Subject: Sensor test pod with pylon and dolly

We fly sensor trials for other companies and build most of our own field equipment. We now need an airborne sensor test pod, the pylon that hangs it on our aircraft, and a handling dolly. We expect to take four sets a year, and our own mechanics will look after them with hand tools.

The pod carries five of our sealed boxes: three of 280 x 190 x 148 mm and up to 12 kg, and two of 420 x 230 x 148 mm and up to 25 kg. Three cameras look ahead and to both sides. A flat antenna of 400 x 280 x 24 mm, 2.8 kg, goes in the tail and must roll 90 degrees each way at 110 degrees/s. We want any box out within 45 minutes, with the pod on its dolly.

The aircraft has two hardpoints 762 mm apart, on a line that falls 3 degrees towards the tail. Each has four M12 bolts on a 56 mm square and a 38 mm shear socket. It gives 28 V DC, 700 W continuous, a cockpit off switch and a weight-off-wheels contact. Pod and pylon may weigh 320 kg. The body may be 620 mm across and must hang at least 140 mm below the hardpoints. Design for 12 g down together with 4 g sideways, times 1.5, and for rain and -30 to +40 C.

The complete set must stay under 500 kg and, with covers on and tow bar straight, within 5.3 x 1.1 x 1.25 m for our truck. The dolly is pushed by hand or towed by an eye with a 50 mm hole. The eye must take 1,000 N downwards, and so must the dolly's edge when somebody stands on it. It must hold on a 1 in 20 slope, and stand steady while we work.

We aim at EUR 150,000 a set, without our boxes, cameras and antenna.

# The design

## What sets the size

The boxes set the body, the truck sets the length, and the 12 g case sets the suspension. I expect 282 kg for pod and pylon, of which about 250 kg hangs below the pylon. With the 1.5 factor that is 250 x 9.81 x 18 = 44 kN down and 250 x 9.81 x 6 = 14.7 kN sideways. On the ground I allow three times the static load for bumps.

| Choice | Taken | Weighed | Why it loses |
|---|---|---|---|
| Boxes | in pairs, either side of a central wall | single file | adds 280 + 420 = 700 mm; the set grows from 4.77 to 5.47 m, over 5.3 m |
| Body | rolled sheet on frames | laminate shell | moulds for a 3 m barrel, shared by four shells a year, work against the price aim |
| Skin metal | aluminium, 2 mm | steel, 2 mm | 4.9 m2 x 0.002 m x 5,150 kg/m3 = 50 kg more; 332 kg, over 320 kg |
| Pylon joint | two lugs, 80 mm wide | narrow lugs with one row of screws | one row has no lever against roll |
| Towing end | tail | nose | to clear the nose as it clears the tail, the bar must reach 1.30 m past its rest: 1,000 N x 1.30 m / 5,100 mm3 = 255 MPa, above S235's yield |

## A 550 mm barrel round paired boxes

The upper outer corner of a large box lies 190 mm out and 144 mm up, 238 mm from the axis. A barrel of radius 275 mm leaves room for skin, frames and longerons. Four main bulkheads, a top beam and four longerons carry 2 mm skins. A flush rivet's countersink is 1.25 mm deep, so 0.75 mm of full-size hole remains below it.

Only nose, tail and the inlet ramps are double-curved. The price aim decides this: every barrel skin is cut flat and rolled, without a press tool.

## Hanging 250 kg at 12 g

Three steel trim weights, 14 kg together, keep the balance within 75 mm of the middle between the lugs. These are 356 mm apart, so the front one takes at most (178 + 75) / 356 = 71 %.

- **Shear bolt, 20 mm:** weight gives 15.7 kN in each shear plane. Roll gives 10.4 kN x 305 mm / 88 mm = 36 kN. The sum, 52 kN on 314 mm2, is 165 MPa in a bolt of 1,100 MPa.
- **Lug screws, four M12 12.9:** 10.4 kN x 267 / 56 / 2 + 31.3 / 4 = 33 kN each, against 82 kN proof.
- **Top beam:** between bulkheads 545 mm apart, the weight alone gives 4.27 kN m. At the lug seat, less screw holes and chamfers, that is 4.27e6 / 20,000 = 214 MPa. It is 7075-T6, 530 MPa ultimate; side load and roll are still to be added.
- **Front aircraft bolts, four M12:** the balance may lie 176 mm ahead of them, so they take 44 x 937 / 761 = 54 kN. With all the roll that is 14.7 x 479 / 56 / 2 + 54 / 4 = 76 kN each, and the pylon's own 32 kg adds about 2 kN, against 82 kN proof in 12.9. How the two hardpoints share the roll must be worked out.

The sway brace takes up the lugs' play. The pylon's top follows the 3 degree line and leaves 164 mm above the body at the rear hardpoint, 204 mm at the front.

## Rolling the antenna

The antenna's middle lies 66 mm off the roll axis. 12 g with 4 g makes 12.65 g, so it needs 2.8 x 9.81 x 12.65 x 0.066 = 23 N m, and about 27 N m with its yoke.

| | Needed | Given |
|---|---|---|
| Torque | 27 N m | 0.32 N m x 160 x 0.8 = 41 N m |
| Speed | 110 degrees/s | 3,000 rpm / 160 = 112 degrees/s |
| Holding brake, times 1.5 | 41 N m | 0.4 N m x 160 = 64 N m |

The 160:1 is a 40:1 planetary gearbox and a 24 to 96 tooth pair of module 1.5. Two 6205 bearings, 55 mm apart, carry the overhang: 494 N x 326 / 55 = 2.9 kN at 18 g, against 7.8 kN static rating. The antenna sweeps a radius of 160 mm; the radome leaves 228 mm at the antenna's far end. An absolute encoder and a coaxial rotary joint sit on the spindle.

## Getting 700 W out

For a 15 K rise the air must carry 700 / (1,005 x 15) = 0.046 kg/s. It enters through slotted ramps in two side recesses and passes a water separator and a 120 mm fan. A hollow central wall blows it at the boxes through 28 holes, 20 of them at the two large boxes. Seven belly slots let it out.

## A dolly that can be stood on

The pod lies on padded cradles under its front main bulkhead and its tail bulkhead. Outriggers widen the 520 mm frame to a 740 mm wheel track. Even with all the mass at the pod's axis, it tips only at atan(370 / 610) = 31 degrees.

With 1,000 N on the eye, the 20 mm tongue sees 1,330 N m at its kingpin hole: 1.33e6 / 4,850 = 274 MPa. That needs S355. Two cranks press pads on the front tyres and go past centre. Four M16 jacks reach the floor after 30 mm and lift another 24 mm.

## Materials and processes at four a year

| Pieces | Material | Process and what it asks |
|---|---|---|
| Barrel skins, covers | 6061-T6 | cut flat, rolled; single curves only |
| Nose panels | 6061-T4 | pressed over a form; soft temper, trimmed afterwards |
| Recess decks, shelf, connector panel | 5052-H32 | laser cut, bent; takes tight bends |
| Ring frames | 5052-H32 | spun, then notched |
| Bulkheads, beam, pylon plates | 7075-T6 | milled; 9 mm corners in the bulkheads' notches |
| Lugs, aircraft fittings | 42CrMo4 | milled from quenched and tempered stock |
| Longerons, cooling wall | 6061-T6, 6063-T6 | extruded; constant section, holes drilled later |
| Port bezels, spindle housing | 6061-T6 | turned |
| Recess ramps, leading fairing, air duct | PA12 | powder printed; no moulds |
| Radome | PA6 | rotational moulding; a sealant bed takes up its scatter |
| Gears | 42CrMo4 | turned, hobbed |
| Dolly | S235, S355 | sawn tube and bent plate, welded |

Bought parts include the geared motor, bearings, rotary joint, fan, connectors, isolators, wheels and straps.

## Looms and stops

The umbilical runs from the pylon to a connector panel in the forward left bay, where the breakers are in reach. Two looms cross the bulkhead sills through 45 mm holes with split sleeves. The sleeve between the bays comes out to let the second loom's plug pass. The cockpit switch and three 85 C cut-outs lie in series with the main contactor's coil. The weight-off-wheels contact enables the transmitter.

## Building and opening it

Beam, bulkheads and cooling wall are set up in a jig; then come antenna drive, longerons and fixed skins. The right skin is screwed on after them, because the solid rivets are bucked through that side. Boxes slide in on trays. Nose, radome and pylon follow.

Three boxes come out through bays with 18 or 20 captive screws, and the two large ones behind panels with 24 screws. Each tray has four more. Hexagon keys undo them all. The straps cross none of these openings.

## Check against the brief

| Target | Verdict |
|---|---|
| Five boxes, three cameras, antenna | met, box corners 238 mm out inside 273 mm, antenna 160 inside 228 mm, cameras at 0 and 84 degrees either side |
| Roll 90 degrees each way, 110 degrees/s | met, stops at 98 degrees, 112 degrees/s |
| Box out in 45 minutes | to be tested |
| Hardpoints, tow eye | met, 762 mm on a 3 degree line, four M12 on 56 mm, 38 mm spigot; 50 mm hole. The spigot's fit waits for the socket's tolerance, still to be asked |
| Off switch, weight-off-wheels contact | met, wired to the contactor's coil and the transmitter |
| 700 W continuous | to be tested; 602 W / 0.9 + 21 W = 690 W if the converter reaches 90 % |
| Pod and pylon 320 kg | to be tested; estimate 282 kg |
| 620 mm across, 140 mm below hardpoints | met, 552 mm over the inspection cover, and 164 mm |
| 12 g with 4 g, times 1.5 | to be tested, once notch, top beam and front aircraft bolts are settled |
| Rain, -30 to +40 C | to be tested |
| Set under 500 kg | to be tested; budget 405 kg, the parts' sum nearer 428 kg |
| 5.3 x 1.1 x 1.25 m | met, 4.77 x 0.99 x 1.11 m |
| 1,000 N on eye and edge | to be tested; 274 MPa in the tongue, against 345 |
| 1 in 20 slope | to be tested; needs 245 N at 500 kg, pads press with about 1,250 N each |
| Steady while worked on | to be tested; four jacks, 24 mm of lift |
| EUR 150,000, served by flat-cut skins and printed ramps | not costed; parts and hours must be priced |

Weak spots that stay open:

- The corner of the beam's notch in the bulkhead at station 2,440 may reach 480 MPa, against 530 ultimate. At 320 kg it would pass that, so the pod can't grow to its mass limit at 12 g. The corner needs a larger radius, and the beam a chamfer to match, before release.
- A servo peak of 8 A briefly takes the draw above 700 W, to 690 + 4.4 x 28 / 0.9 = 827 W. I must ask whether the aircraft allows it; if not, the drive's current limit comes down.
- The tongue's bush may see 110 MPa at its edges, hence solid bronze. Its maker must confirm that pressure, or the bush must be longer.
- The nylon radome is cheap to mould, but its radar loss must be measured.
- The lugs fit only this pylon.

design.py (build123d, millimetres) builds the pieces and their assembly, and ends with product, the parts list, where each made piece names the folder of its shop programs. Its other words: bodies: what moves as one, the first standing still; joins: how the copies of a body hold; joints: a tree, each at 0 in the pose drawn; stops: copies that meet at the end of a range; loops: pins that close a linkage; couples: gears, screws, belts and cables; rolls: how it runs on the floor; cables: drawn only; order: each copy with the way it comes from, and how far; show: about six seconds of the product at work; along: threaded on before the wire is fixed; carries: the load of its use; yearly: how many are made in a year; spec: the ratings, loads, sizes and flows of such a product; drives: what moves each axis; tolerances: datums, sizes and fits that matter, by piece. Part 1 of 5:

FILE: design.py
"""Airborne sensor test pod with its pylon, strapped to a handling dolly; the two bay covers lean on the dolly.

y runs aft from the nose tip, +x is the pod's left side. Angles round the barrel start at the left waterline and rise over the top.
"""

from collections import defaultdict, namedtuple
from functools import cache
from math import acos, asin, atan2, cos, degrees, hypot, radians, sin, sqrt, tan

from build123d import *


# ---------------------------------------------------------------- sizes: barrel
R, SKIN, AXIS_Z = 275, 2, 610
R_IN = R - SKIN
SEAM_GAP = 0.5
SEAM = 40
LONGERON_ANGLES = (SEAM, 180 - SEAM, 180 + SEAM, 360 - SEAM)  # lower pair
NOSE_JOINT, RING_JOINT, RING_Y, MID_JOINT, PANEL_JOINT, TAIL_JOINT = 320, 740, 1050, 2440, 3020, 3310
MAIN_Y = (1360, 1895)  # bulkheads under the front strap and between the bays
SPLICE_Y = (MID_JOINT, PANEL_JOINT)
ROW = 10  # from a seam to its row of fasteners
SKIN_SCREW_HOLE = 4.8  # ISO 273 coarse for M4, as the rows are long
HOOP_ANGLES = range(10, 360, 20)
SPLICE_ANGLES = [a for a in range(0, 360, 10) if a not in LONGERON_ANGLES]  # closer, as no longeron crosses the joint that carries the nose
FORWARD_BAY, AFT_BAY = (1430, 1850), (1940, 2315)
BAY_ANGLE, BAY_CORNER, BAY_LAND, BAY_LAP, BAY_LAYER, COVER_GAP = 30, 32, 20, 19, 1.5, 1
GASKET, GASKET_INSET = 2, 1.5  # a cover squeezes it to one bay layer
COVER_SCREW, COVER_FLOAT, RING_TAB = 8, 4.8, 0.6  # a cover screw leaves its nut after 3.9 of its float
PLATE_Y, PLATE_ANGLE, PLATE_SIZE = 1050, 50, (44, 50)
INSPECTION_Y, INSPECTION_ANGLE, INSPECTION_SIZE = 883, 23, (118, 106)  # cover over a hand hole to the inlet chamber
DRAIN, DRAIN_Y = 5, (700, 1000, 1200, 1630, 2170, 2730)
NOSE_DRAIN_Y, TAIL_DRAIN_Y = 294, 3346  # nose and radome drain and breathe at their lowest points
OUTLET_Y, OUTLET_SLOT = 3170, (150, 10)  # air outlet in the belly

# ---------------------------------------------------------------- sizes: nose, recesses, tail
NOSE_SEAM, CHIN = 140, -30
ROOF_Z, FLOOR_Z = R * sin(radians(SEAM)), R * sin(radians(CHIN))
JOGGLE, JOGGLE_RAMP = 10, 1.5  # degrees of lap under the side panels
NOSE_RIVET_ROWS = (SEAM - 5.5, CHIN + 5.5)
NOSE_RIVET_BEARINGS = (0, 12, 24, 36, 47, 64, 75, 86)
TOOLING_BEARINGS, TOOLING_RISE = (21, 49, 77), 48  # rivets fill the cap's tooling holes
STRAP_LENGTH, STRAP_RIVETS = 196, (-20, -10, 0, 10, 20)  # butt strap behind the upright seam
STRAP_MID = 6
Port = namedtuple("Port", "clear thread flange land")
TIP_PORT, CHEEK_PORT = Port(74, 95, 104, 110), Port(32, 46, 56, 60)
CHEEK_BEARING, PORT_RISE = 84, 4
BEZEL_DEPTH, WINDOW, PORT_CORD, PORT_GAP = 14, 10, 2.5, 2
RECESS_Y, RAMP_END, RAMP_ANGLE, RAMP_BLEND, RAMP_WALL, TUNNEL = 340, 645, 43, 70, 3, 30
DECK_END = 718
RAMP_RIB, RIB_PITCH = 60, 92  # ribs against the air load
RAMP_SKEW = 9  # a ramp lies askew to fit the printer
TAIL_ARCS, TAIL_UPSWEEP, TAIL_CUFF, TAIL_STRAIGHT, RADOME = ((2650, 15.5), (700, 24.5)), 1.5, 26, 6, 4  # arcs as (radius, degrees)
RADOME_LAP, RADOME_BED = 22, 2  # a bed of sealant on the spigot takes up the moulding's scatter and its shrinkage in the cold

# ---------------------------------------------------------------- sizes: inner structure
FRAME, FRAME_WEB, FRAME_RIM, FRAME_OPENING, FRAME_CORNER = 40, 4, 6, 215, 9
FRAME_SILL, FRAME_HEAD = -135, 190
NOSE_WEB, TAIL_WEB, TAIL_FRAME = 6, 8, 46
TAIL_FACE = TAIL_JOINT + FRAME / 2 - TAIL_FRAME
RING_DEPTH, RING_BEND = 44, 4
LONGERON_WIDTH, LONGERON_DEPTH, LONGERON_WALL = 40, 23, 4
BEAM_WIDTH, BEAM_Z, BEAM_BOLT_X, BEAM_GRIP = 100, 225, 28, 30
BEAM_FRONT = MAIN_Y[0] - FRAME / 2
# Lugs, pylon and their bolts are sized for 12 g down together with 4 g sideways, times 1.5.
FRONT_LUG, LUG_SPACING = 2166, 356  # the pod balances within 75 of the lugs' middle
LUG_Y = (FRONT_LUG, FRONT_LUG + LUG_SPACING)
LUG, LUG_PLAY, LUG_CHAMFER, LUG_SEAT_Z, LUG_EYE_Z, LUG_BOLT_Y = 60, 0.2, 1.5, 267, 305, 18
TRIM_SIZE, TRIM_Z, TRIM_BOLT_X, TRIM_COUNT = (300, 80, 25), -175, 100, 3  # weights on the tail bulkhead set the balance
PLUG_WAY = 32  # a hole that a finished loom's plug passes
SILL_WAY, SILL_WAY_R, SILL_WAY_ANGLE = 45, 243.5, -28.5  # for the two looms that run under the left units' way out; one's plug passes beside the other
RACK_Z, LEDGE_Z, RACK_RAIL_X, RACK_RAIL, RACK_Y = -130, -105, 147, (16, 25), (1345, 3075)
WALL_WIDTH, WALL_TOP, WALL_SKIN, LEDGE, LEDGE_X, JET_D = 40, 110, 4, 6, 48, 20
BEARER, BEARER_WALL, BEARER_LENGTH, BEARER_SCREW = 30, 4, 330, 18
TRAY, TRAY_X, ISOLATOR, ISOLATOR_X, UNIT_X = 4, (24, 190), (38, 15), (62, 170), (42, 190)
SHORT_UNIT, LONG_UNIT = (280, 190), (420, 230)
UNITS = {"Converter": (-1, 1660, SHORT_UNIT), "Recorder": (1, sum(AFT_BAY) / 2, SHORT_UNIT), "Receiver": (-1, sum(AFT_BAY) / 2, SHORT_UNIT),
         "Processor": (1, 2760, LONG_UNIT), "Transmitter": (-1, 2760, LONG_UNIT)}
# The cooling wall's cells that blow on each unit, and the holes in each cell.
JETS = {"Converter": ((3,), 4), "Recorder": ((0,), 2), "Receiver": ((0,), 2), "Processor": ((2, 5), 4), "Transmitter": ((1, 4, 6), 4)}
HOT_UNITS, RADIO_UNITS = ("Converter", "Transmitter", "Processor"), ("Transmitter", "Receiver")
CLAMP_RISE, CLAMP_ANGLES, CLAMP_X = 17, {"cameras": 30}, {"outer": 62, "inner": 10, "coax": -80}
LOOM_CLAMPS = {MAIN_Y[0]: ["cameras"], MAIN_Y[1]: ["outer", "inner"], MID_JOINT: ["inner", "coax"], PANEL_JOINT: ["coax"]}
FAN, FAN_DEPTH, FAN_HOLES, FAN_PANEL_D, GROMMET_AT = 120, 38, 105, 480, (110, 120)  # 120 mm fan standard
SEPARATOR, SEPARATOR_FLANGE = (130, 60), 4
Coupling = namedtuple("Coupling", "d pitch height outside length")  # a socket's thread and height, and its plug's size
SHELL, SMALL_SHELL, SMA = Coupling(22, 1, 14, 28, 40), Coupling(12, 1, 10, 16, 30), Coupling(6.35, 25.4 / 36, 8, 9, 20)
FLANGE, FLANGE_HOLES = 44, 34  # of the two umbilical receptacles
PANEL_Y, PANEL_LENGTH, PANEL_HEIGHT, PANEL_STAND, PANEL_FOOT, PANEL_SHEET = 1695, 290, 180, 66, 22, 3
BOARD_Y, BOARD_SIZE, BOARD_INSET, STANDOFF = 1465, (90, 130), 5, 8
SHELF_Z, SHELF_SHEET, SHELF_REACH, SHELF_WIDTH = -32, 6, 270, 440

# ---------------------------------------------------------------- sizes: antenna drive
MODULE, WHEEL_TEETH, PINION_TEETH, BACKLASH = 1.5, 96, 24, 0.1
GEAR_CENTRES = MODULE * (WHEEL_TEETH + PINION_TEETH) / 2
GEAR_Z, GEAR_FACE, HUB_CIRCLE, HUB_PILOT = 24, 12, 52, 30
BEARING_BORE, BEARING_D, BEARING_WIDTH, BEARING_SPLIT = 25, 52, 15, 33.6  # 6205
BEARING_Z = (-13, -68)
HOUSING_LENGTH, HOUSING_PILOT, HOUSING_CIRCLE, CAP_CIRCLE = 70, 72, 92, 62
MOTOR_PILOT, MOTOR_CIRCLE, MOTOR_SHAFT, MOTOR_LENGTH = 40, 52, 14, 160  # face of a size 60 planetary gearbox
KEY, KEYWAY_TOP = 5, 9.3  # DIN 6885 on a shaft of 14
STOP_RADIUS, STOP_POST, BUFFER, BUFFER_ANGLES, ROLL_RANGE = 58, 10, (16, 14), (-20, 200), 90
DOWEL_PRESS = 0.02  # a pressed dowel's hole is reamed so much under size
ROTARY_D, ROTARY_LENGTH, ROTARY_STUB = 40, 47, (16, 12)
ANTENNA_SIZE, YOKE_WIDTH, YOKE_DROP, YOKE_REACH, YOKE_SHEET = (280, 24, 400), 100, 54, 300, 6

# ---------------------------------------------------------------- sizes: pylon (v runs aft along its top, w up)
PYLON_Y, PYLON_Z, PYLON_SLOPE, SWEEP = 2165, 489, 3, 42
PYLON_CORE, PYLON_PLATE = 80, 8  # width
PYLON_HALF = PYLON_CORE / 2 + PYLON_PLATE
PYLON_NOSE, PYLON_BOX, PYLON_CHORD, TRAILING_RADIUS = 100, 1215, 1665, 17
TOP_RAIL, SPAR, FRONT_SPAR, REAR_SPAR, RIB_LENGTH, RIB_V = 25, 15, 214, 147, 130, (560, 980)
TAIL_RIB, DISCHARGER_STUD, DISCHARGER_NECK = 20, 30, (15, 4)
DISCHARGER_D, DISCHARGER_LENGTH, WICK = 26, 95, 40
TAIL_RIB_W = (-TAIL_RIB / 2, -118)
STUD_V, UMBILICAL_V = (280, 1042), 397
FITTING, FITTING_HEIGHT, FITTING_SEAT, FITTING_HOLES, FITTING_CHAMFER = 80, 65, 4.5, 56, 0.5  # seated on the aircraft, it leaves the pads squeezed by a quarter
SHEAR_BOLT, SHEAR_HEAD, SHEAR_PITCH, SHEAR_W, SPIGOT_SHANK = 20, 26, 42, -40, (20, 16)
SEAL, SEAL_SPANS = 6, ((0, 360), (435, 970), (1090, 1450))
DOUBLER_V, DOUBLER_SIZE, DOUBLER_PITCH = 660, (450, 45, 4), 200
SIGHT_SLOT, SIGHT_AT = (66, 20), (2960, 340)
HATCH, HATCH_AT, HATCH_LAP, PYLON_EARTH_AT = (110, 90), (2635, 350), 16, (2617, 328)  # on the right, for the umbilical's plug and the earth strap
BRACE_Y, BRACE_THICK, BRACE_ANGLE, BRACE_EAR, BRACE_NOTCH = 2360, 40, 16, 36, 328
BRACE_BOLT_Z, BRACE_TOP, BACKING_HALF = 356, 420, 100

# ---------------------------------------------------------------- sizes: dolly
DOLLY_Y, DOLLY_HALF, RAIL, RAIL_Z, TUBE_WALL, TUBE_CORNER = (1215, 3510), 260, (40, 70), 210, 3, 5
RAIL_X, RAIL_TOP, RAIL_BOTTOM = DOLLY_HALF - RAIL[0] / 2, RAIL_Z + RAIL[1] / 2, RAIL_Z - RAIL[1] / 2
DOLLY_INSIDE = DOLLY_HALF - RAIL[0]
CRADLE_Y = (MAIN_Y[0], 3300)
CROSS_Y = (*CRADLE_Y, 3140, 2830, 2520, 1770)
TABLE_END, TABLE_TUBE, TABLE_Z, TABLE_CROSS_Y = 1940, 40, 300, 1760
CRADLE_WEB, SADDLE_WIDTH, SADDLE_SHEET, SADDLE_ANGLE, PAD = 8, 80, 5, 45, 10
POST, POST_TOP, ANCHOR_Z, WEBBING = (20, 50), 400, 372, (50, 2)
AXLE_Y, WHEEL_X, WHEEL_D, WHEEL_WIDTH = (1605, 3330), 370, 200, 60
DECK_Z, DECK_X, DECK_LENGTH, DECK_SHEET, GUSSET = 280, 490, 360, 6, (150, 38)
DECK_UNDER = DECK_Z - DECK_SHEET
FORK_GAP, FORK_LEG, CROWN, FORK_CIRCLE = 72, 8, 10, 76
KINGPIN_D, KINGPIN_SPIGOT, KINGPIN_STACK, PIVOT_SHEET = 40, 37, 57, 10
KINGPIN_BEVEL, TONGUE_BEVEL = 2, 9  # weld bevels on the spigots' ends
BUSH_D, BUSH_LENGTH, BUSH_FLANGE = 50, 50, (60, 5)  # sizes of ISO 2795
CROWN_Z = DECK_UNDER - KINGPIN_STACK
REAR_BEAM_Y = DOLLY_Y[1] - RAIL[0] / 2
PIVOT_Y, LINK_Z, STEERED, LOCK = (CROSS_Y[1] + REAR_BEAM_Y) / 2, 145, -7, 45
TONGUE_PIN, ARM_PIN, TONGUE_HALF, TONGUE_THICK, STOP_D = (17, -145), (15, -145), 55, 20, 25  # at full lock the wheels turn 48 and 36 degrees
ARM, LINK_WIDTH, LINK_THICK, SHIM = 15, 26, 8, 1.5  # arms and links of steering and brake
SHOULDER_D, SHOULDER_LENGTH, SHOULDER_THREAD = 10, 10, 13  # ISO 7379
LINK_EYE, LINK_LIFT = SHOULDER_D + 0.3, SHIM + 0.2
HINGE_Y, TOW_Z, TOW_TUBE, TOW_LENGTH, TOW_HEEL = 320, 185, 40, 995, 45
JACK_X, JACK_AFT, JACK_CLEAR, JACK_FOOT, JACK_LENGTH, JACK_PITCH = 455, 135, 30, 20, 310, 2
BRAKE_Y, BRAKE_Z, BRAKE_D, BRAKE_X = 1310, 150, 20, (-368, 410)
BRAKE_SWING, BRAKE_HUB, BRAKE_CRANK, GUIDE_REACH, PUSH_REACH, BRAKE_PAD = 50, 45, 36, 152, 160, (20, 50)  # ends 10 degrees past centre
LEVER_X, LEVER_LENGTH, KNOB_D, BRAKE_LUG_X = 400, 187, 32, 238
DISC_SPRING = 1.3  # fitted height, from 2.3 free
HANDLE_D, FRONT_HANDLE, REAR_HANDLE, HANDLE_LEAN = 22, 440, 300, 13
FRONT_SOCKET, REAR_SOCKET, SOCKET_SIZE = (298, 1355, 140), (365, 3390, DECK_Z), (36, 90, 12)

# ---------------------------------------------------------------- geometry helpers
Bore = namedtuple("Bore", "at along d depth tap tap_depth sink ream fine", defaults=(0, 0, 0, False, 0))
Fold = namedtuple("Fold", "t start heading steps")  # a sheet's middle line: flats as lengths, bends as (radius, degrees to the left)
PITCH = {3: 0.5, 4: 0.7, 5: 0.8, 6: 1, 8: 1.25, 10: 1.5, 12: 1.75, 16: 2, 20: 2.5}
FLUSH_HEAD, CLINCH_HOLE = 6.6, {4: 5.4, 5: 6.35}
X, Y, Z = Vector(1, 0, 0), Vector(0, 1, 0), Vector(0, 0, 1)
ON_BASE, HANGING = (Align.CENTER, Align.CENTER, Align.MIN), (Align.CENTER, Align.CENTER, Align.MAX)
SIDES = (1, -1)


def polar(r, angle, z=0.0):
    return Vector(r * cos(radians(angle)), r * sin(radians(angle)), z)


def arc_angle(length):
    """Degrees that a length takes up round the barrel."""
    return degrees(length / R)


def spread(first, last, count):
    return [first + (last - first) * k / (count - 1) for k in range(count)]


def bolt_circle(d, z, count=4, first=45):
    return [polar(d / 2, first + 360 * k / count, z) for k in range(count)]


def through(at, along, d, thickness, sink=0, ream=False):
    return Bore(Vector(at), along, d, thickness + 0.3 * d + 1.5, sink=sink, ream=ream)


def tapped(at, along, size, depth, fine=0, sink=0):
    """A tapped hole; depth is that of the thread, and the drill goes three pitches further. fine is the pitch, if it is not the coarse one."""
    pitch = fine or PITCH[size]
    core = round(size - pitch, 1)
    return Bore(Vector(at), along, core, round(depth + 3 * pitch + 0.3 * core, 1), size, depth, sink, fine=fine)


def tapped_through(at, along, size, thickness, **words):
    return tapped(at, along, size, thickness + 2 * PITCH[size], **words)


def flush(at, along):
    """The countersunk hole of a flush rivet or screw in a skin."""
    return through(at, along, 4.2, SKIN, FLUSH_HEAD + 0.1)


def radial(spots, r, d, t, sink=0):
    return [through(polar(r, a, z), -polar(1, a), d, t, sink) for a, z in spots]


def seat(bore, lift=0.0):
    """The place of a fastener at the mouth of a hole."""
    return Plane(bore.at - bore.along * lift, z_dir=-bore.along).location


def moved(place, bore):
    at = (place * Pos(bore.at)).position
    return bore._replace(at=at, along=(place * Pos(bore.at + bore.along)).position - at)


def behind(bore, depth, thickness):
    """The rivet hole in the piece that lies depth under a countersunk one."""
    return through(bore.at + bore.along * depth, bore.along, 4.2, thickness)


@cache
def cutter(d, depth, tap, tap_depth, sink):
    mouth = (tap or d) / 2
    side = [(sink / 2 - 0.05, 0.5), (sink / 2 - 0.05, -0.05), (mouth, mouth - sink / 2)] if sink else [(mouth, 0.5)]
    side += [(mouth, -tap_depth), (d / 2, -tap_depth)] if tap else []
    outline = [(0, 0.5), *side, (d / 2, 0.3 * d - depth), (0, -depth)]
    return Solid.revolve(Face(Wire.make_polygon([polar(r, 37, z) for r, z in outline])), 360, Axis.Z)


def drill(bores):
    """Cuts the holes in the part being built."""
    if bores:
        add([cutter(*bore[2:7]).moved(seat(bore)) for bore in bores], mode=Mode.SUBTRACT)


def walk(fold, side=0.0):
    """Start, middle and end of each flat and bend, side to the left of the sheet's middle."""
    at, heading, runs = Vector(fold.start), fold.heading, []
    for step in fold.steps:
        radius, turn = step if isinstance(step, tuple) else (0, 0)
        inward = heading + (90 if turn > 0 else -90)
        spots = [at + (polar(radius, inward) - polar(radius, inward + turn * f) if turn else polar(step * f, heading)) for f in (0, 0.5, 1)]
        runs.append([spot + polar(side, heading + turn * f + 90) for spot, f in zip(spots, (0, 0.5, 1))])
        at, heading = spots[-1], heading + turn
    return runs


def folded(fold):
    """The section of a bent or rolled sheet."""
    left, right = walk(fold, fold.t / 2), walk(fold, -fold.t / 2)
    with BuildSketch(mode=Mode.PRIVATE) as section:
        with BuildLine():
            for step, (start, middle, end) in zip(2 * list(fold.steps), left + right):
                if isinstance(step, tuple):
                    ThreePointArc(start, middle, end)
                else:
                    Line(start, end)
            Line(left[0][0], right[0][0])
            Line(left[-1][2], right[-1][2])
        make_face()
    return section.sketch


def rolled(outside, t, first, last):
    return Fold(t, polar(outside - t / 2, first), first + 90, ((outside - t / 2, last - first),))


def broken(outline):
    """An (r, z) outline, anticlockwise, with its outside corners chamfered 0.5, or by a corner's third number."""
    points = []
    for before, corner, after in zip(outline[-1:] + outline, outline, outline[1:] + outline):
        at, size = Vector(corner[:2]), corner[2] if len(corner) > 2 else 0.5
        back, on = ((Vector(p[:2]) - at).normalized() for p in (before, after))
        points += [at + back * size, at + on * size] if at.X and size and on.cross(back).Z > 0.9 else [at]
    return [(p.X, p.Y) for p in points]


def turned(outline, bores=()):
    with BuildPart() as part:
        with BuildSketch(Plane.XZ):
            Polygon(*broken(outline), align=None)
        revolve(axis=Axis.Z)
        drill(bores)
    return part.part


def ring(outside, bore, height, bores=()):
    with BuildPart() as part:
        Cylinder(outside / 2, height, align=ON_BASE)
        if bore:
            Cylinder(bore / 2, height, align=ON_BASE, mode=Mode.SUBTRACT)
        drill(bores)
    return part.part


def bar(width, height, length, bores=()):
    with BuildPart() as part:
        Box(width, height, length, align=ON_BASE)
        drill(bores)
    return part.part


def plate(outline, t, corner=0, holes=(), bores=()):
    """A flat piece on z = 0; holes are (x, y, diameter) and are cut with the outline."""
    with BuildPart() as part:
        with BuildSketch() as flat:
            Polygon(*outline, align=None)
            if corner:
                fillet(flat.vertices(), corner)
            for x, y, d in holes:
                with Locations((x, y)):
                    Circle(d / 2, mode=Mode.SUBTRACT)
        extrude(amount=t, dir=Z)
        drill(bores)
    return part.part


def oblong(x0, x1, y0, y1):
    return [(x0, y0), (x1, y0), (x1, y1), (x0, y1)]


def symmetric(half):
    """An outline from its half on the +x side, listed upward."""
    return [*half, *((-x, y) for x, y in reversed(half) if x)]


def slab(x=(-2000, 2000), y=(-2000, 2000), z=(-2000, 2000)):
    return Solid.make_box(x[1] - x[0], y[1] - y[0], z[1] - z[0], Plane((x[0], y[0], z[0])))


def station(y):
    """A cross-section of the pod: x to its left, y up, z forward."""
    return Pos(0, y, AXIS_Z) * Plane.XZ.location


# ================================================================ nose (origin at the centre of the dome)
def outward(bearing, rise):
    """From the dome's centre: bearing from straight ahead to the left, rise above the waterline."""
    return polar(cos(radians(rise)), bearing - 90, sin(radians(rise)))


def land_height(port):
    return sqrt(R**2 - (port.land / 2) ** 2)


def port_plane(port, way, depth=0.0):
    return Plane(way * (land_height(port) - depth), z_dir=way)


def cheek_way(side):
    return outward(side * CHEEK_BEARING, PORT_RISE)


TIP_WAY = outward(0, PORT_RISE)
SEAM_AHEAD = R - NOSE_SEAM
SEAM_LATITUDE = degrees(asin(SEAM_AHEAD / R))
STRAP_PLACES = [Plane.XZ.location * Rot(Z=angle) for angle in (STRAP_MID, 180 - STRAP_MID)]
STRAP_WAYS = [outward(90 + angle, SEAM_LATITUDE + side * arc_angle(14)) for angle in STRAP_RIVETS for side in SIDES]
NOSE_STRAP_BORES = [behind(flush(way * R, -way), SKIN, SKIN) for way in STRAP_WAYS]
LAP_BEARINGS = sorted({side * bearing for bearing in NOSE_RIVET_BEARINGS for side in SIDES})
CAP_RIVETS, CHIN_RIVETS = ([flush(outward(b, rise) * R, -outward(b, rise)) for b in LAP_BEARINGS] for rise in NOSE_RIVET_ROWS)
SEAM_RIVETS = [moved(place, flush(way * R, -way)) for place in STRAP_PLACES for way in STRAP_WAYS]
NOSE_RIVETS = CAP_RIVETS + CHIN_RIVETS + SEAM_RIVETS
CLEAR_OF_CHIN = [a for a in HOOP_ANGLES if a not in (360 + CHIN, 180 - CHIN)]
NOSE_SCREWS = [moved(Plane.XZ.location, flush(polar(R, a, R - NOSE_JOINT + ROW), -polar(1, a))) for a in CLEAR_OF_CHIN]
NOSE_FRONT_BORES = [b for b in NOSE_RIVETS if b.at.Y < -SEAM_AHEAD]
TOOLING_RIVETS = [flush(outward(side * b, TOOLING_RISE) * R, -outward(side * b, TOOLING_RISE)) for b in TOOLING_BEARINGS for side in SIDES]
NOSE_CAP_BORES = [behind(b, SKIN, SKIN) for b in CAP_RIVETS] + TOOLING_RIVETS + [b for b in NOSE_SCREWS if b.at.Z > ROOF_Z]
NOSE_DRAIN = through((0, NOSE_DRAIN_Y - R, -R), Z, DRAIN, SKIN)
NOSE_CHIN_BORES = [behind(b, SKIN, SKIN) for b in CHIN_RIVETS] + [b for b in NOSE_SCREWS if b.at.Z < FLOOR_Z] + [NOSE_DRAIN]


def cheek_bores(side):
    return [b for b in NOSE_RIVETS + NOSE_SCREWS if b.at.Y > -SEAM_AHEAD and b.at.X * side > 0 and FLOOR_Z < b.at.Z < ROOF_Z]


def dome(depth, port, way):
    """The nose's form depth under its outside, with the flat land of one port."""
    with BuildPart() as part:
        with BuildSketch(Plane.XZ) as section:
            Circle(R - depth)
            Rectangle(2 * R, 2 * R - 40, mode=Mode.INTERSECT)
        extrude(amount=120, dir=Y)
        with BuildSketch(Plane.XZ):
            add(section.sketch_local)
            split(bisect_by=Plane.YZ, keep=Keep.BOTTOM)
        revolve(axis=Axis.Z, revolution_arc=180)
        split(bisect_by=port_plane(port, way, depth), keep=Keep.BOTTOM)
    return part.part


def crown(depth, seam, lap=JOGGLE):
    """The form of the cap or chin, depth under its outside; past the seam it is joggled to lie under the side panels."""
    up, high, low = (1 if seam > 0 else -1), R - depth, R_IN - depth
    edge, step = seam - up * lap, seam + up * JOGGLE_RAMP
    with BuildPart() as part:
        with BuildSketch(Plane.XZ) as half:
            with BuildLine():
                CenterArc((0, 0), low, edge, seam - edge)
                CenterArc((0, 0), high, step, up * 90 - step)
                Line(polar(low, seam), polar(high, step))
                Polyline(polar(high, up * 90), (0, polar(low, edge).Y), polar(low, edge))
            make_face()
        revolve(axis=Axis((0, 0, 0), -Z), revolution_arc=180)
        with BuildSketch(Plane.XZ):
            add(half.sketch_local)
            mirror(about=Plane.YZ)
        extrude(amount=120, dir=Y)
    return part.part


def crown_panel(seam, bores):
    up = 1 if seam > 0 else -1
    edge, step = polar(R_IN, seam - up * JOGGLE).Y, polar(R, seam + up * (JOGGLE_RAMP + 0.1)).Y
    with BuildPart() as part:
        add(crown(0, seam, JOGGLE + 2))
        add(crown(SKIN, seam, JOGGLE + 4), mode=Mode.SUBTRACT)
        add(slab(y=(-R, NOSE_JOINT - SEAM_GAP - R), z=sorted((edge, up * 2 * R))), mode=Mode.INTERSECT)
        add(slab(y=(NOSE_JOINT - FRAME / 2 - 1 - R, R), z=sorted((0, step))), mode=Mode.SUBTRACT)
        drill(bores)
    return part.part


def side_panel(port, way, trim, bores):
    with BuildPart() as part:
        add(dome(0, port, way))
        add(trim, mode=Mode.INTERSECT)
        add(dome(SKIN, port, way), mode=Mode.SUBTRACT)
        with Locations(port_plane(port, way)):
            Cylinder(port.thread / 2 + 0.3, 20, mode=Mode.SUBTRACT)
        drill(bores)
    return part.part


BELT = (FLOOR_Z + 1.5, ROOF_Z - 1.5)


def make_nose_cap():
    return crown_panel(SEAM, NOSE_CAP_BORES)


def make_nose_chin():
    return crown_panel(CHIN, NOSE_CHIN_BORES)


def make_nose_front():
    return side_panel(TIP_PORT, TIP_WAY, slab(y=(-2 * R, -SEAM_AHEAD - SEAM_GAP), z=BELT), NOSE_FRONT_BORES)


def make_left_cheek():
    return side_panel(CHEEK_PORT, cheek_way(1), slab((0, 2 * R), (SEAM_GAP - SEAM_AHEAD, RECESS_Y - R), BELT), cheek_bores(1))


def make_right_cheek():
    return mirror(make_left_cheek(), Plane.YZ)


def make_nose_strap():
    with BuildPart() as part:
        Sphere(R_IN, rotation=(0, 0, 180))
        add(slab((0, R), (-STRAP_LENGTH / 2, STRAP_LENGTH / 2), (SEAM_AHEAD - 22, SEAM_AHEAD + 19)), mode=Mode.INTERSECT)
        Sphere(R_IN - SKIN, rotation=(0, 0, 180), mode=Mode.SUBTRACT)
        drill(NOSE_STRAP_BORES)
    return part.part


# The ports stand on the outside of their land, z outward.
def bezel_outline(port):
    clear, thread, flange, pocket = port.clear / 2, port.thread / 2, port.flange / 2, port.clear / 2 + 3.8
    return [(pocket, -BEZEL_DEPTH), (thread, -BEZEL_DEPTH, 0.7), (thread, 0), (flange, 0, 0.3), (flange, 2, 1), (clear, 2), (clear, -1, 0.3), (pocket, -1)]


def retainer_outline(port):
    clear, thread, flange, floor = port.clear / 2, port.thread / 2, port.flange / 2, -1 - WINDOW - 2 * PORT_GAP
    return [(clear, floor - 3), (flange, floor - 3), (flange, -SKIN), (thread, -SKIN), (thread, floor), (clear, floor, 0.3)]


def make_tip_bezel():
    return turned(bezel_outline(TIP_PORT))


def make_cheek_bezel():
    return turned(bezel_outline(CHEEK_PORT))


def make_tip_retainer():
    return turned(retainer_outline(TIP_PORT))


def make_cheek_retainer():
    return turned(retainer_outline(CHEEK_PORT))


def make_window(port):
    return ring(port.clear + 7, 0, WINDOW)


def make_port_seal(port):
    with BuildPart() as part:
        Torus((port.clear + 2 + PORT_CORD) / 2, PORT_CORD / 2)
    return part.part


# ================================================================ barrel (z forward from each piece's aft edge)
def between_frames(first, last, count):
    return spread(first, last, 2 * count + 1)[1::2]


TOP_AND_BELLY = [a for a in HOOP_ANGLES if abs(polar(R, a).Y) > ROOF_Z]
CLEAR_OF_BEAM = [a for a in HOOP_ANGLES if a != 90]
MID_SEAM_Y = [y for span in ((RING_JOINT, RING_Y, 3), (RING_Y, MAIN_Y[0], 3), (*MAIN_Y, 6), (MAIN_Y[1], MID_JOINT, 6)) for y in between_frames(*span)]
ACCESS_SEAM_Y, AFT_SEAM_Y = between_frames(*SPLICE_Y, 8), between_frames(PANEL_JOINT, TAIL_JOINT, 3)
SEAM_ROWS = [side * arc_angle(ROW + 1) for side in SIDES]
DECK_RIVET_Y, DECK_ROW, DECK_FLANGE = spread(RECESS_Y + 20, DECK_END - 20, 12), 5, 8
RAMP_RIVET_ANGLES = range(CHIN + 10, SEAM, 10)
SPLICE_FRONT_ANGLES = [a for a in SPLICE_ANGLES if a not in (360 + CHIN, 180 - CHIN)]

# Fasteners through the barrel's skins, as (angle, station). The right skin and the four aft side panels have screws only, and come off for service.
LEFT_SEAMS, RIGHT_ANGLES = (SEAM, 360 - SEAM), [a for a in SPLICE_ANGLES if abs(a - 180) < SEAM]
RING_SPOTS = [*((a, RING_JOINT + ROW) for a in SPLICE_ANGLES), *((a, RING_Y) for a in HOOP_ANGLES)]
BARREL_RIVETS = [*((a, RING_JOINT - ROW) for a in SPLICE_FRONT_ANGLES),
                 *((a, y) for a, y in RING_SPOTS if a not in RIGHT_ANGLES),
                 *((a + row, y) for a in LEFT_SEAMS for row in SEAM_ROWS for y in MID_SEAM_Y),
                 *((a, y) for a in (SEAM + DECK_ROW, 180 - SEAM - DECK_ROW, 180 - CHIN + DECK_ROW, 360 + CHIN - DECK_ROW) for y in DECK_RIVET_Y)]
BARREL_SCREWS = [*((a, NOSE_JOINT + ROW) for a in TOP_AND_BELLY),
                 *((a, y + side * ROW) for y in MAIN_Y + SPLICE_Y for side in SIDES for a in CLEAR_OF_BEAM),
                 *((a, TAIL_JOINT - ROW) for a in HOOP_ANGLES),
                 *((a + row, y) for a in LONGERON_ANGLES for row in SEAM_ROWS for y in ACCESS_SEAM_Y)]
PANEL_SCREWS = [*((a + row, y) for a in LONGERON_ANGLES for row in SEAM_ROWS for y in AFT_SEAM_Y + MID_SEAM_Y * (a not in LEFT_SEAMS)),
                *((a, y) for a, y in RING_SPOTS if a in RIGHT_ANGLES)]
INSPECTION_SCREWS = [(INSPECTION_ANGLE + arc_angle(u * (INSPECTION_SIZE[0] / 2 - ROW)), side * (INSPECTION_SIZE[1] / 2 - ROW)) for u in spread(-1, 1, 4) for side in SIDES]

Skin = namedtuple("Skin", "first last front aft")
FORWARD_TOP_SKIN = Skin(SEAM + 0.4, 180 - SEAM - 0.4, NOSE_JOINT, RING_JOINT)
FORWARD_BELLY_SKIN = Skin(180 - CHIN + 0.3, 360 + CHIN - 0.3, NOSE_JOINT, RING_JOINT)
MID_TOP_SKIN, AFT_TOP_SKIN = Skin(SEAM, 180 - SEAM, RING_JOINT, MID_JOINT), Skin(SEAM, 180 - SEAM, MID_JOINT, TAIL_JOINT)
MID_BELLY_SKIN, AFT_BELLY_SKIN = Skin(180 + SEAM, 360 - SEAM, RING_JOINT, MID_JOINT), Skin(180 + SEAM, 360 - SEAM, MID_JOINT, TAIL_JOINT)
BAY_SKIN, RIGHT_SKIN = Skin(-SEAM, SEAM, RING_JOINT, MID_JOINT), Skin(180 - SEAM, 180 + SEAM, RING_JOINT, MID_JOINT)
ACCESS_PANEL, AFT_SIDE_SKIN = Skin(-SEAM, SEAM, *SPLICE_Y), Skin(-SEAM, SEAM, PANEL_JOINT, TAIL_JOINT)
UMBILICAL_Y = 2660
# Angle, station, width, length and corner radius of the small openings; those round the lugs and the umbilical's receptacle are filled with sealant.
SKIN_OPENINGS = [*((90, y, PYLON_CORE + 4, LUG + 4, 3) for y in LUG_Y), (90, UMBILICAL_Y, FLANGE + 4, FLANGE + 4, 3),
                 (INSPECTION_ANGLE, INSPECTION_Y, INSPECTION_SIZE[0] - 3 * ROW, INSPECTION_SIZE[1] - 4 * ROW, 15)]


def skin_fold(skin):
    return rolled(R, SKIN, skin.first + arc_angle(SEAM_GAP), skin.last - arc_angle(SEAM_GAP))


def on_skin(skin, spots):
    return [(a, skin.aft - y) for a, y in spots if (a - skin.first) % 360 < skin.last - skin.first and skin.front < y < skin.aft]


def skin_bores(skin):
    return ([flush(polar(R, a, z), -polar(1, a)) for a, z in on_skin(skin, BARREL_RIVETS)]
            + radial(on_skin(skin, BARREL_SCREWS + PANEL_SCREWS), R, SKIN_SCREW_HOLE, SKIN, FLUSH_HEAD + 0.1)
            + radial(on_skin(skin, [(a, INSPECTION_Y - z) for a, z in INSPECTION_SCREWS]), R, CLINCH_HOLE[4], SKIN)
            + [through(polar(R, a, z), -polar(1, a), DRAIN, SKIN) for a, z in on_skin(skin, [(270, y) for y in DRAIN_Y])])


def opening_form(half_angle, length, corner):
    """An opening about +x with edges square to the skin; z = 0 at its middle."""
    with BuildPart() as part:
        for reach in (R - 60, R + 5):
            with BuildSketch(Plane.YZ.offset(reach)):
                RectangleRounded(2 * reach * tan(radians(half_angle)), length, corner)
        loft(ruled=True)
    return part.part


def bay_form(bay, grow):
    """A bay's outline, grown all round."""
    return opening_form(BAY_ANGLE + arc_angle(grow), bay[1] - bay[0] + 2 * grow, BAY_CORNER + grow)


def barrel_skin(skin):
    with BuildPart() as part:
        extrude(Pos(Z=SEAM_GAP) * folded(skin_fold(skin)), skin.aft - skin.front - 2 * SEAM_GAP, Z)
        for bay in (FORWARD_BAY, AFT_BAY):
            for a, z in on_skin(skin, [(0, sum(bay) / 2), (180, sum(bay) / 2)]):  # the right side's bays
                add(Pos(Z=z) * Rot(Z=a) * bay_form(bay, 0), mode=Mode.SUBTRACT)
        for angle, y, width, length, corner in SKIN_OPENINGS:
            for a, z in on_skin(skin, [(angle, y)]):
                add(Pos(Z=z) * Rot(Z=a) * opening_form(arc_angle(width / 2), length, corner), mode=Mode.SUBTRACT)
        for a, z in on_skin(skin, [(a, OUTLET_Y) for a in range(255, 286, 5)]):
            with BuildSketch(Plane(polar(R, a, z), Z, polar(1, a))):
                SlotOverall(*OUTLET_SLOT)
            extrude(amount=5, both=True, mode=Mode.SUBTRACT)
        drill(skin_bores(skin))
    return part.part


def make_forward_top_skin():
    return barrel_skin(FORWARD_TOP_SKIN)


def make_forward_belly_skin():
    return barrel_skin(FORWARD_BELLY_SKIN)


def make_mid_top_skin():
    return barrel_skin(MID_TOP_SKIN)


def make_mid_belly_skin():
    return barrel_skin(MID_BELLY_SKIN)


def make_bay_skin():
    return barrel_skin(BAY_SKIN)


def make_right_skin():
    return barrel_skin(RIGHT_SKIN)


def make_aft_top_skin():
    return barrel_skin(AFT_TOP_SKIN)


def make_aft_belly_skin():
    return barrel_skin(AFT_BELLY_SKIN)


def make_access_panel():
    return barrel_skin(ACCESS_PANEL)


def make_aft_side_skin():
    return barrel_skin(AFT_SIDE_SKIN)


DATA_PLATE_FOLD = rolled(R + 1.1, 1, -arc_angle(PLATE_SIZE[1] / 2), arc_angle(PLATE_SIZE[1] / 2))


def make_data_plate():
    with BuildPart() as part:
        extrude(folded(DATA_PLATE_FOLD), PLATE_SIZE[0] / 2, both=True)
    return part.part


INSPECTION_FOLD = rolled(R + SKIN, SKIN, *(INSPECTION_ANGLE - side * arc_angle(INSPECTION_SIZE[0] / 2) for side in SIDES))
INSPECTION_BORES = radial(INSPECTION_SCREWS, R + SKIN, 4.5, SKIN, FLUSH_HEAD + 0.1)


def make_inspection_cover():
    with BuildPart() as part:
        extrude(folded(INSPECTION_FOLD), INSPECTION_SIZE[1] / 2, both=True)
        fillet(part.edges().sort_by(SortBy.LENGTH)[:4], 8)
        drill(INSPECTION_BORES)
    return part.part


# ---------------------------------------------------------------- bays: skin, packer and surround are riveted up; the gasket lies on the surround's land
PACKER_R, SURROUND_R = R_IN, R_IN - BAY_LAYER
COVER_FOLD, PACKER_FOLD, SURROUND_FOLD = (rolled(r, t, -SEAM, SEAM) for r, t in ((R, SKIN), (PACKER_R, BAY_LAYER), (SURROUND_R, BAY_LAYER)))
GASKET_FOLD = rolled(SURROUND_R + GASKET, GASKET, -SEAM, SEAM)  # cut flat; it takes the curve as it is glued on


def round_bay(bay, grow, pitch, upright):
    """(angle, z) of a row of fasteners that runs round a bay, grow outside its edge."""
    half, top = (bay[1] - bay[0]) / 2, BAY_ANGLE + arc_angle(grow)
    along = spread(BAY_CORNER - half, half - BAY_CORNER, round(2 * (half - BAY_CORNER) / pitch) + 1)
    return [(side * top, z) for side in SIDES for z in along] + [(a, side * (half + grow)) for side in SIDES for a in upright]


def cover_spots(bay):
    return round_bay(bay, -BAY_LAND / 2 - 0.5, 60, (-14, 0, 14))


def bay_rivet_spots(bay):
    return round_bay(bay, BAY_LAP / 2, 115, (-20, 0, 20))


BARREL_RIVETS += [(turn + a, sum(bay) / 2 - z) for turn in (0, 180) for bay in (FORWARD_BAY, AFT_BAY) for a, z in bay_rivet_spots(bay)]


def cover_bores(bay):
    return radial(cover_spots(bay), R, 5.5, SKIN, 8.2)


def packer_bores(bay):
    return radial(bay_rivet_spots(bay), PACKER_R, 4.2, BAY_LAYER)


def surround_bores(bay):
    return radial(bay_rivet_spots(bay), SURROUND_R, 4.2, BAY_LAYER) + radial(cover_spots(bay), SURROUND_R, CLINCH_HOLE[5], BAY_LAYER)


def bay_layer(bay, fold, outer, inner, bores):
    with BuildPart() as part:
        extrude(folded(fold), bay[1] - bay[0], both=True)
        add(bay_form(bay, outer), mode=Mode.INTERSECT)
        if inner is not None:
            add(bay_form(bay, inner), mode=Mode.SUBTRACT)
        drill(bores)
    return part.part


def cover(bay):
    return bay_layer(bay, COVER_FOLD, -COVER_GAP, None, cover_bores(bay))


def packer(bay):
    return bay_layer(bay, PACKER_FOLD, BAY_LAP, 0, packer_bores(bay))


def surround(bay):
    return bay_layer(bay, SURROUND_FOLD, BAY_LAP, -BAY_LAND - 1, surround_bores(bay))


def gasket(bay):
    return bay_layer(bay, GASKET_FOLD, -GASKET_INSET, -BAY_LAND, radial(cover_spots(bay), SURROUND_R + GASKET, 10.5, GASKET))


def make_forward_cover():
    return cover(FORWARD_BAY)


def make_aft_cover():
    return cover(AFT_BAY)


def make_forward_packer():
    return packer(FORWARD_BAY)


def make_aft_packer():
    return packer(AFT_BAY)


def make_forward_surround():
    return surround(FORWARD_BAY)


def make_aft_surround():
    return surround(AFT_BAY)


def make_forward_gasket():
    return gasket(FORWARD_BAY)


def make_aft_gasket():
    return gasket(AFT_BAY)


# ---------------------------------------------------------------- air inlet recesses
def deck_fold(seam):
    """A level sheet across the barrel at the height of a seam, with both edges turned up and rolled to the skin."""
    middle, bend, flat = R_IN - SKIN / 2, 3, 2.5
    level = polar(R, seam).Y + SKIN / 2
    foot = degrees(asin((level + bend) / hypot(middle - bend, flat)) + atan2(flat, middle - bend))
    half = (polar(middle - bend, foot) + polar(flat, foot - 90)).X
    flange = ((middle, foot - seam - DECK_FLANGE), flat, (bend, -90 - foot))
    return Fold(SKIN, polar(middle, seam + DECK_FLANGE), seam + DECK_FLANGE - 90, (*flange, 2 * half, *reversed(flange)))


def ramp_x(y):
    return R - (RAMP_END - y) * tan(radians(RAMP_ANGLE))


RAMP_RIVETS = [(ramp_x(y) - 22, y) for y in spread(440, 540, 5)]


def ramp_rivets(side, seam):
    """Their heads lie in the nylon, and their tails are set on the metal deck."""
    way = Y if seam > 0 else -Y
    return [flush(Vector(side * x, polar(R, seam).Y, RING_JOINT - y) - way * RAMP_WALL, way) for x, y in RAMP_RIVETS]


RAMP_BORES = [*(flush(polar(R, a, ROW), -polar(1, a)) for a in RAMP_RIVET_ANGLES), *ramp_rivets(1, SEAM), *ramp_rivets(1, CHIN)]


def deck_bores(seam):
    over_ramps = [through((side * x, polar(R, seam).Y + SKIN, DECK_END - y), -Y, 4.2, SKIN) for x, y in RAMP_RIVETS for side in SIDES]
    return over_ramps + radial([(a, DECK_END - y) for a in (seam + DECK_ROW, 180 - seam - DECK_ROW) for y in DECK_RIVET_Y], R_IN, 4.2, SKIN)


def recess_deck(seam):
    with BuildPart() as part:
        extrude(folded(deck_fold(seam)), DECK_END - RECESS_Y - SEAM_GAP, Z)
        drill(deck_bores(seam))
    return part.part


def make_recess_roof():
    return recess_deck(SEAM)


def make_recess_floor():
    return recess_deck(-CHIN)


def ramp_plane(depth):
    return Plane((R, 0, RING_JOINT - RAMP_END), Y, (cos(radians(RAMP_ANGLE)), 0, sin(radians(RAMP_ANGLE)))).offset(-depth)


def ramp_form(depth):
    """What the ramp and the wall of the cable tunnel enclose, depth under their outside."""
    with BuildPart() as part:
        with Locations((0, 0, -200)):
            Cylinder(R - min(depth, SKIN) - max(depth - RAMP_WALL, 0), 1200, rotation=(0, 0, 180), align=ON_BASE)
        split(bisect_by=ramp_plane(depth), keep=Keep.BOTTOM)
        fillet(part.edges().filter_by(GeomType.ELLIPSE), RAMP_BLEND - depth)
        add(slab((0, max(TUNNEL - depth, 1)), (-200, 200), (0, 500)))
    return part.part


def make_left_ramp():
    reach, middle = (SEAM_GAP, RING_JOINT - RECESS_Y - SEAM_GAP), (ROOF_Z + FLOOR_Z) / 2
    flanges = [(ROOF_Z - RAMP_WALL, R), (-R, FLOOR_Z + RAMP_WALL)]
    ribs = [(middle + side * RIB_PITCH / 2 - 2.5, middle + side * RIB_PITCH / 2 + 2.5) for side in SIDES]
    with BuildPart() as part:
        add(ramp_form(0))
        add(slab((5, 2 * R), (FLOOR_Z, ROOF_Z), reach), mode=Mode.INTERSECT)
        add(ramp_form(RAMP_WALL) - [slab(y=span, z=(RING_JOINT - DECK_END, 600)) for span in flanges + ribs], mode=Mode.SUBTRACT)
        add(ramp_form(RAMP_RIB), mode=Mode.SUBTRACT)
        with BuildSketch(ramp_plane(0)):  # inlet slots behind the nose
            with Locations((middle, 318)), GridLocations(RIB_PITCH, 18, 3, 3):
                SlotOverall(80, 9)
        extrude(amount=5, both=True, mode=Mode.SUBTRACT)
        drill(RAMP_BORES)
    with BuildPart() as askew:
        add(part.part, rotation=(0, -RAMP_SKEW, 0), clean=False)
    return askew.part


def make_right_ramp():
    return mirror(make_left_ramp(), Plane.YZ)


# ================================================================ tail (z aft from the joint, y up)
TAIL_FLANK = Fold(0, (R, -TAIL_STRAIGHT), 90, (2 * TAIL_STRAIGHT, *TAIL_ARCS))
TAIL_TIP_ANGLE = 90 - sum(angle for _, angle in TAIL_ARCS)
TAIL_PROFILE = TAIL_FLANK._replace(steps=(*TAIL_FLANK.steps, (walk(TAIL_FLANK)[-1][2].X / sin(radians(TAIL_TIP_ANGLE)), TAIL_TIP_ANGLE)))
UPSWEPT = Pos(Z=TAIL_CUFF) * Rot(X=-TAIL_UPSWEEP)


def tail_form(depth, start):
    """An upswept ogive, mitred to a straight cuff."""
    mitre = Plane(Pos(Z=TAIL_CUFF) * Rot(X=-TAIL_UPSWEEP / 2))
    straight, *arcs = walk(TAIL_PROFILE, depth)
    with BuildPart() as cuff:
        with Locations((0, 0, start)):
            Cylinder(R - depth, R, align=ON_BASE)
        split(bisect_by=mitre, keep=Keep.BOTTOM)
    with BuildPart() as part:
        with BuildSketch(Plane(UPSWEPT * Plane.XZ.location)):
            with BuildLine():
                for arc in arcs:
                    ThreePointArc(*arc)
                Polyline(arcs[-1][2], (0, -TAIL_STRAIGHT), straight[0], straight[2])
            make_face()
        revolve(axis=Axis(UPSWEPT))
        split(bisect_by=mitre, keep=Keep.TOP)
        add(cuff.part)
    return part.part


RADOME_BORES = radial([(a, ROW) for a in CLEAR_OF_BEAM], R, 4.5, RADOME, FLUSH_HEAD + 0.1)  # none lies under the pylon
RADOME_DRAIN = through((0, -R, TAIL_DRAIN_Y - TAIL_JOINT), Y, DRAIN, RADOME)


def make_tail_radome():
    with BuildPart() as part:
        add(tail_form(0, SEAM_GAP))
        add(tail_form(RADOME, -1), mode=Mode.SUBTRACT)
        drill([*RADOME_BORES, RADOME_DRAIN])
    return part.part


# ================================================================ pylon (x across, y = v, z = w; flat plates lie in v, w)
PYLON_ON_AXIS = Pos(0, PYLON_Y, PYLON_Z) * Rot(X=-PYLON_SLOPE)
PYLON = Pos(Z=AXIS_Z) * PYLON_ON_AXIS
DOWN_SWEEP = Vector(0, -sin(radians(SWEEP)), -cos(radians(SWEEP)))
FRONT_SPAR_PLACE = Pos(0, PYLON_NOSE, 0) * Rot(X=-SWEEP) * Pos(0, SPAR / 2, -36 - FRONT_SPAR)
TRAILING_RUN = PYLON_CHORD - PYLON_BOX - SEAM_GAP - TRAILING_RADIUS - SKIN / 2
TRAILING_SPAN = hypot(PYLON_HALF - SKIN / 2, TRAILING_RUN)
TAPER = degrees(atan2(PYLON_HALF - SKIN / 2, TRAILING_RUN) - asin(TRAILING_RADIUS / TRAILING_SPAN))
TRAILING_SIDE = sqrt(TRAILING_SPAN**2 - TRAILING_RADIUS**2)
TRAILING_FOLD = Fold(SKIN, (PYLON_HALF - SKIN / 2, SEAM_GAP), 90 + TAPER, (TRAILING_SIDE, (TRAILING_RADIUS, 180 - 2 * TAPER), TRAILING_SIDE))


def on_pylon(y, z):
    """(v, w) of a station and a height above the pod's axis."""
    at = (PYLON_ON_AXIS.inverse() * Pos(0, y, z)).position
    return at.Y, at.Z


def side_taps(spots):
    """The holes for the side plates' screws in a piece that lies between them, at its (y, z)."""
    return [tapped((side * PYLON_CORE / 2, y, z), -X * side, 5, 15) for y, z in spots for side in SIDES]


def shear_bores(spots):
    """The holes for shear bolts in a piece that lies between the side plates, at its (y, z)."""
    return [through((PYLON_CORE / 2, y, z), -X, SHEAR_BOLT, PYLON_CORE, ream=True) for y, z in spots]


def square(size, z=0.0):
    return [Vector(u * size / 2, v * size / 2, z) for u in SIDES for v in SIDES]


DOUBLER_SCREWS = [(DOUBLER_V + k * DOUBLER_PITCH, -TOP_RAIL / 2) for k in (-1, 0, 1)]
RAIL_SCREWS = [(v, -TOP_RAIL / 2) for v in (130, 210, 345, 970, 1110, 1170)]
RAIL_GAP = FITTING / 2 + SEAM_GAP
FRONT_RAIL, MID_RAIL, AFT_RAIL = (PYLON_NOSE, STUD_V[0] - RAIL_GAP), (STUD_V[0] + RAIL_GAP, STUD_V[1] - RAIL_GAP), (STUD_V[1] + RAIL_GAP, PYLON_BOX - SPAR - SEAM_GAP)
FRONT_SPAR_SCREWS, REAR_SPAR_SCREWS, RIB_SCREWS = ([(0, z) for z in pair] for pair in ((30, 170), (50, 110), (20, 90)))
FITTING_BOLTS = [(side * SHEAR_PITCH / 2, SHEAR_W) for side in SIDES]
BRACE_BOLTS = (BRACE_BOLT_Z, BRACE_BOLT_Z + SHEAR_PITCH)

PYLON_BOLTS = [*((stud + v, w) for stud in STUD_V for v, w in FITTING_BOLTS), *(on_pylon(BRACE_Y, z) for z in BRACE_BOLTS)]
LUG_BOLTS = [on_pylon(y, LUG_EYE_Z) for y in LUG_Y]
HATCH_PLACE = Pos(*on_pylon(*HATCH_AT)) * Rot(Z=PYLON_SLOPE) * Rot(X=180)
HATCH_BORES = [through((u * (HATCH[0] + HATCH_LAP) / 2, v * HATCH[1] / 2, SKIN), -Z, 4.5, SKIN, FLUSH_HEAD + 0.1) for u in SIDES for v in SIDES]
PYLON_EARTH = tapped_through((*on_pylon(*PYLON_EARTH_AT), 0), Z, 4, PYLON_PLATE)
PLATE_SCREWS = [*RAIL_SCREWS,
                *(tuple((FRONT_SPAR_PLACE * Pos(0, 0, z)).position)[1:] for _, z in FRONT_SPAR_SCREWS),
                *((PYLON_BOX - SPAR / 2, z - REAR_SPAR) for _, z in REAR_SPAR_SCREWS),
                *((v, z - TOP_RAIL - RIB_LENGTH) for v in RIB_V for _, z in RIB_SCREWS)]
FAIRING_SCREWS = [through((0, SPAR / 2, z), -Y, 5.3, SPAR) for z in (60, 190)]
TAIL_RIB_SCREWS = [through((side * 22, -SPAR / 2, REAR_SPAR + w), Y, 5.5, SPAR, 11.3) for side in SIDES for w in TAIL_RIB_W]
FRONT_RAIL_BORES, TOP_RAIL_BORES, AFT_RAIL_BORES = (side_taps([(v, w) for v, w in RAIL_SCREWS + DOUBLER_SCREWS if first < v < last])
                                                    for first, last in (FRONT_RAIL, MID_RAIL, AFT_RAIL))
TOP_RAIL_BORES += [tapped(at + Y * UMBILICAL_V, -Z, 4, 9) for at in square(FLANGE_HOLES)]
FRONT_SPAR_BORES = side_taps(FRONT_SPAR_SCREWS) + FAIRING_SCREWS
REAR_SPAR_BORES = side_taps(REAR_SPAR_SCREWS) + TAIL_RIB_SCREWS
PYLON_RIB_BORES = side_taps(RIB_SCREWS)


def trailing_screws(w):
    runs = walk(TRAILING_FOLD, -SKIN / 2)[::2]
    return [flush(start + (end - start) * f + Z * w, Z.cross(end - start).normalized()) for start, _, end in runs for f in (0.1, 0.5, 0.9)]


TRAILING_SCREWS = [bore for w in TAIL_RIB_W for bore in trailing_screws(w)]
TAIL_RIB_END = PYLON_CHORD - PYLON_BOX - DISCHARGER_NECK[1]
DISCHARGER_BORE = through((0, PYLON_CHORD - PYLON_BOX, TAIL_RIB_W[0]), -Y, DISCHARGER_NECK[0] + 1, DISCHARGER_NECK[1])
TRAILING_BORES = [*TRAILING_SCREWS, DISCHARGER_BORE]
TAIL_RIB_BORES = [*(tapped(b.at + b.along * SKIN, b.along, 4, 8) for b in trailing_screws(TAIL_RIB / 2)),
                  *(tapped((side * 22, 0, TAIL_RIB / 2), Y, 5, 12) for side in SIDES),
                  tapped((0, TAIL_RIB_END, TAIL_RIB / 2), -Y, 8, DISCHARGER_STUD / 2 + 2)]


def pylon_plate_bores(side):
    face = PYLON_PLATE if side > 0 else 0
    return ([through((v, w, face), -Z * side, 5.5, PYLON_PLATE, 11.3) for v, w in PLATE_SCREWS]
            + [through((v, w, face), -Z * side, 5.5, PYLON_PLATE) for v, w in DOUBLER_SCREWS]
            + [through((v, w, face), -Z * side, SHEAR_BOLT, PYLON_PLATE, SHEAR_HEAD + 0.1 if side > 0 else 0, ream=True) for v, w in PYLON_BOLTS + LUG_BOLTS]
            + ([PYLON_EARTH] if side > 0 else [moved(HATCH_PLACE, tapped_through(b.at - Z * SKIN, -Z, 4, PYLON_PLATE)) for b in HATCH_BORES]))


def pylon_plate_outline(side):
    with BuildSketch(mode=Mode.PRIVATE) as outline:
        Polygon((PYLON_NOSE + 400 * DOWN_SWEEP.Y, 400 * DOWN_SWEEP.Z), (PYLON_BOX, -300), (PYLON_BOX, 0), (PYLON_NOSE, 0), align=None)
        Polygon(*(on_pylon(*p) for p in oblong(1500, 4000, 0, R - 1)), align=None, mode=Mode.SUBTRACT)
        with Locations(on_pylon(BRACE_Y, R)):
            RectangleRounded(BRACE_THICK + 1, 2 * (BRACE_NOTCH - R), 6, rotation=PYLON_SLOPE, mode=Mode.SUBTRACT)
        with Locations(on_pylon(*SIGHT_AT)):
            SlotOverall(*SIGHT_SLOT, rotation=90 + PYLON_SLOPE, mode=Mode.SUBTRACT)
        if side < 0:
            with Locations(on_pylon(*HATCH_AT)):
                RectangleRounded(*HATCH, 15, rotation=PYLON_SLOPE, mode=Mode.SUBTRACT)
    return outline.sketch


def pylon_plate(side):
    with BuildPart() as part:
        extrude(pylon_plate_outline(side), PYLON_PLATE, Z)
        drill(pylon_plate_bores(side))
    return part.part


def make_pylon_hatch():
    half = [size / 2 + HATCH_LAP for size in HATCH]
    return plate(oblong(-half[0], half[0], -half[1], half[1]), SKIN, 10, bores=HATCH_BORES)


def make_left_pylon_plate():
    return pylon_plate(1)


def make_right_pylon_plate():
    return pylon_plate(-1)


DOUBLER_BORES = [through((v - DOUBLER_V, w, DOUBLER_SIZE[2]), -Z, 5.5, DOUBLER_SIZE[2], 11.3) for v, w in DOUBLER_SCREWS]


def make_pylon_doubler():
    return plate(oblong(-DOUBLER_SIZE[0] / 2, DOUBLER_SIZE[0] / 2, -DOUBLER_SIZE[1], 0), DOUBLER_SIZE[2], 4, bores=DOUBLER_BORES)


def top_rail(span, bores, sweep=0):
    with BuildPart() as part:
        with BuildSketch(Plane.YZ):
            Polygon((span[0] - TOP_RAIL * tan(radians(sweep)), -TOP_RAIL), (span[1], -TOP_RAIL), (span[1], 0), (span[0], 0), align=None)
        extrude(amount=PYLON_CORE / 2, both=True)
        if span[0] < UMBILICAL_V < span[1]:
            with Locations((0, UMBILICAL_V)):
                Hole(PLUG_WAY / 2)
        drill(bores)
    return part.part


def make_front_top_rail():
    return top_rail(FRONT_RAIL, FRONT_RAIL_BORES, SWEEP)


def make_top_rail():
    return top_rail(MID_RAIL, TOP_RAIL_BORES)


def make_aft_top_rail():
    return top_rail(AFT_RAIL, AFT_RAIL_BORES)


def make_front_spar():
    return bar(PYLON_CORE, SPAR, FRONT_SPAR, FRONT_SPAR_BORES)


def make_rear_spar():
    return bar(PYLON_CORE, SPAR, REAR_SPAR, REAR_SPAR_BORES)


def make_pylon_rib():
    return bar(PYLON_CORE, SPAR, RIB_LENGTH, PYLON_RIB_BORES)


def make_leading_fairing():
    with BuildPart() as part:
        for wall, back, mode in ((0, 0, Mode.ADD), (4, 16, Mode.SUBTRACT)):
            with BuildSketch(Plane(Y * PYLON_NOSE + DOWN_SWEEP * wall)):
                Ellipse(PYLON_HALF - wall, PYLON_NOSE - wall)
                split(bisect_by=Plane.XZ.offset(back))
            extrude(amount=330, dir=DOWN_SWEEP, mode=mode)
        with Locations(PYLON_ON_AXIS.inverse() * Pos(Y=PYLON_Y) * Rot(X=90) * Rot(Z=-90)):
            Cylinder(R + 1, 1000, mode=Mode.SUBTRACT)
        drill([moved(FRONT_SPAR_PLACE, through(b.at + b.along * SPAR, b.along, 3.8, 12)) for b in FAIRING_SCREWS])
    return part.part


def make_trailing_fairing():
    """Its lower edge leaves the radome room to be drawn off its spigot."""
    radius = TAIL_ARCS[0][0]
    centre = (UPSWEPT * Pos(0, R - radius, TAIL_STRAIGHT)).position
    with BuildPart() as part:
        extrude(folded(TRAILING_FOLD), 250, -Z)
        with BuildSketch(Plane.YZ):
            with Locations(Vector(on_pylon(TAIL_JOINT + RADOME_LAP + centre.Z, centre.Y)) - X * PYLON_BOX):
                Circle(radius + 1.5)
        extrude(amount=2 * PYLON_HALF, both=True, mode=Mode.SUBTRACT)
        drill(TRAILING_BORES)
    return part.part
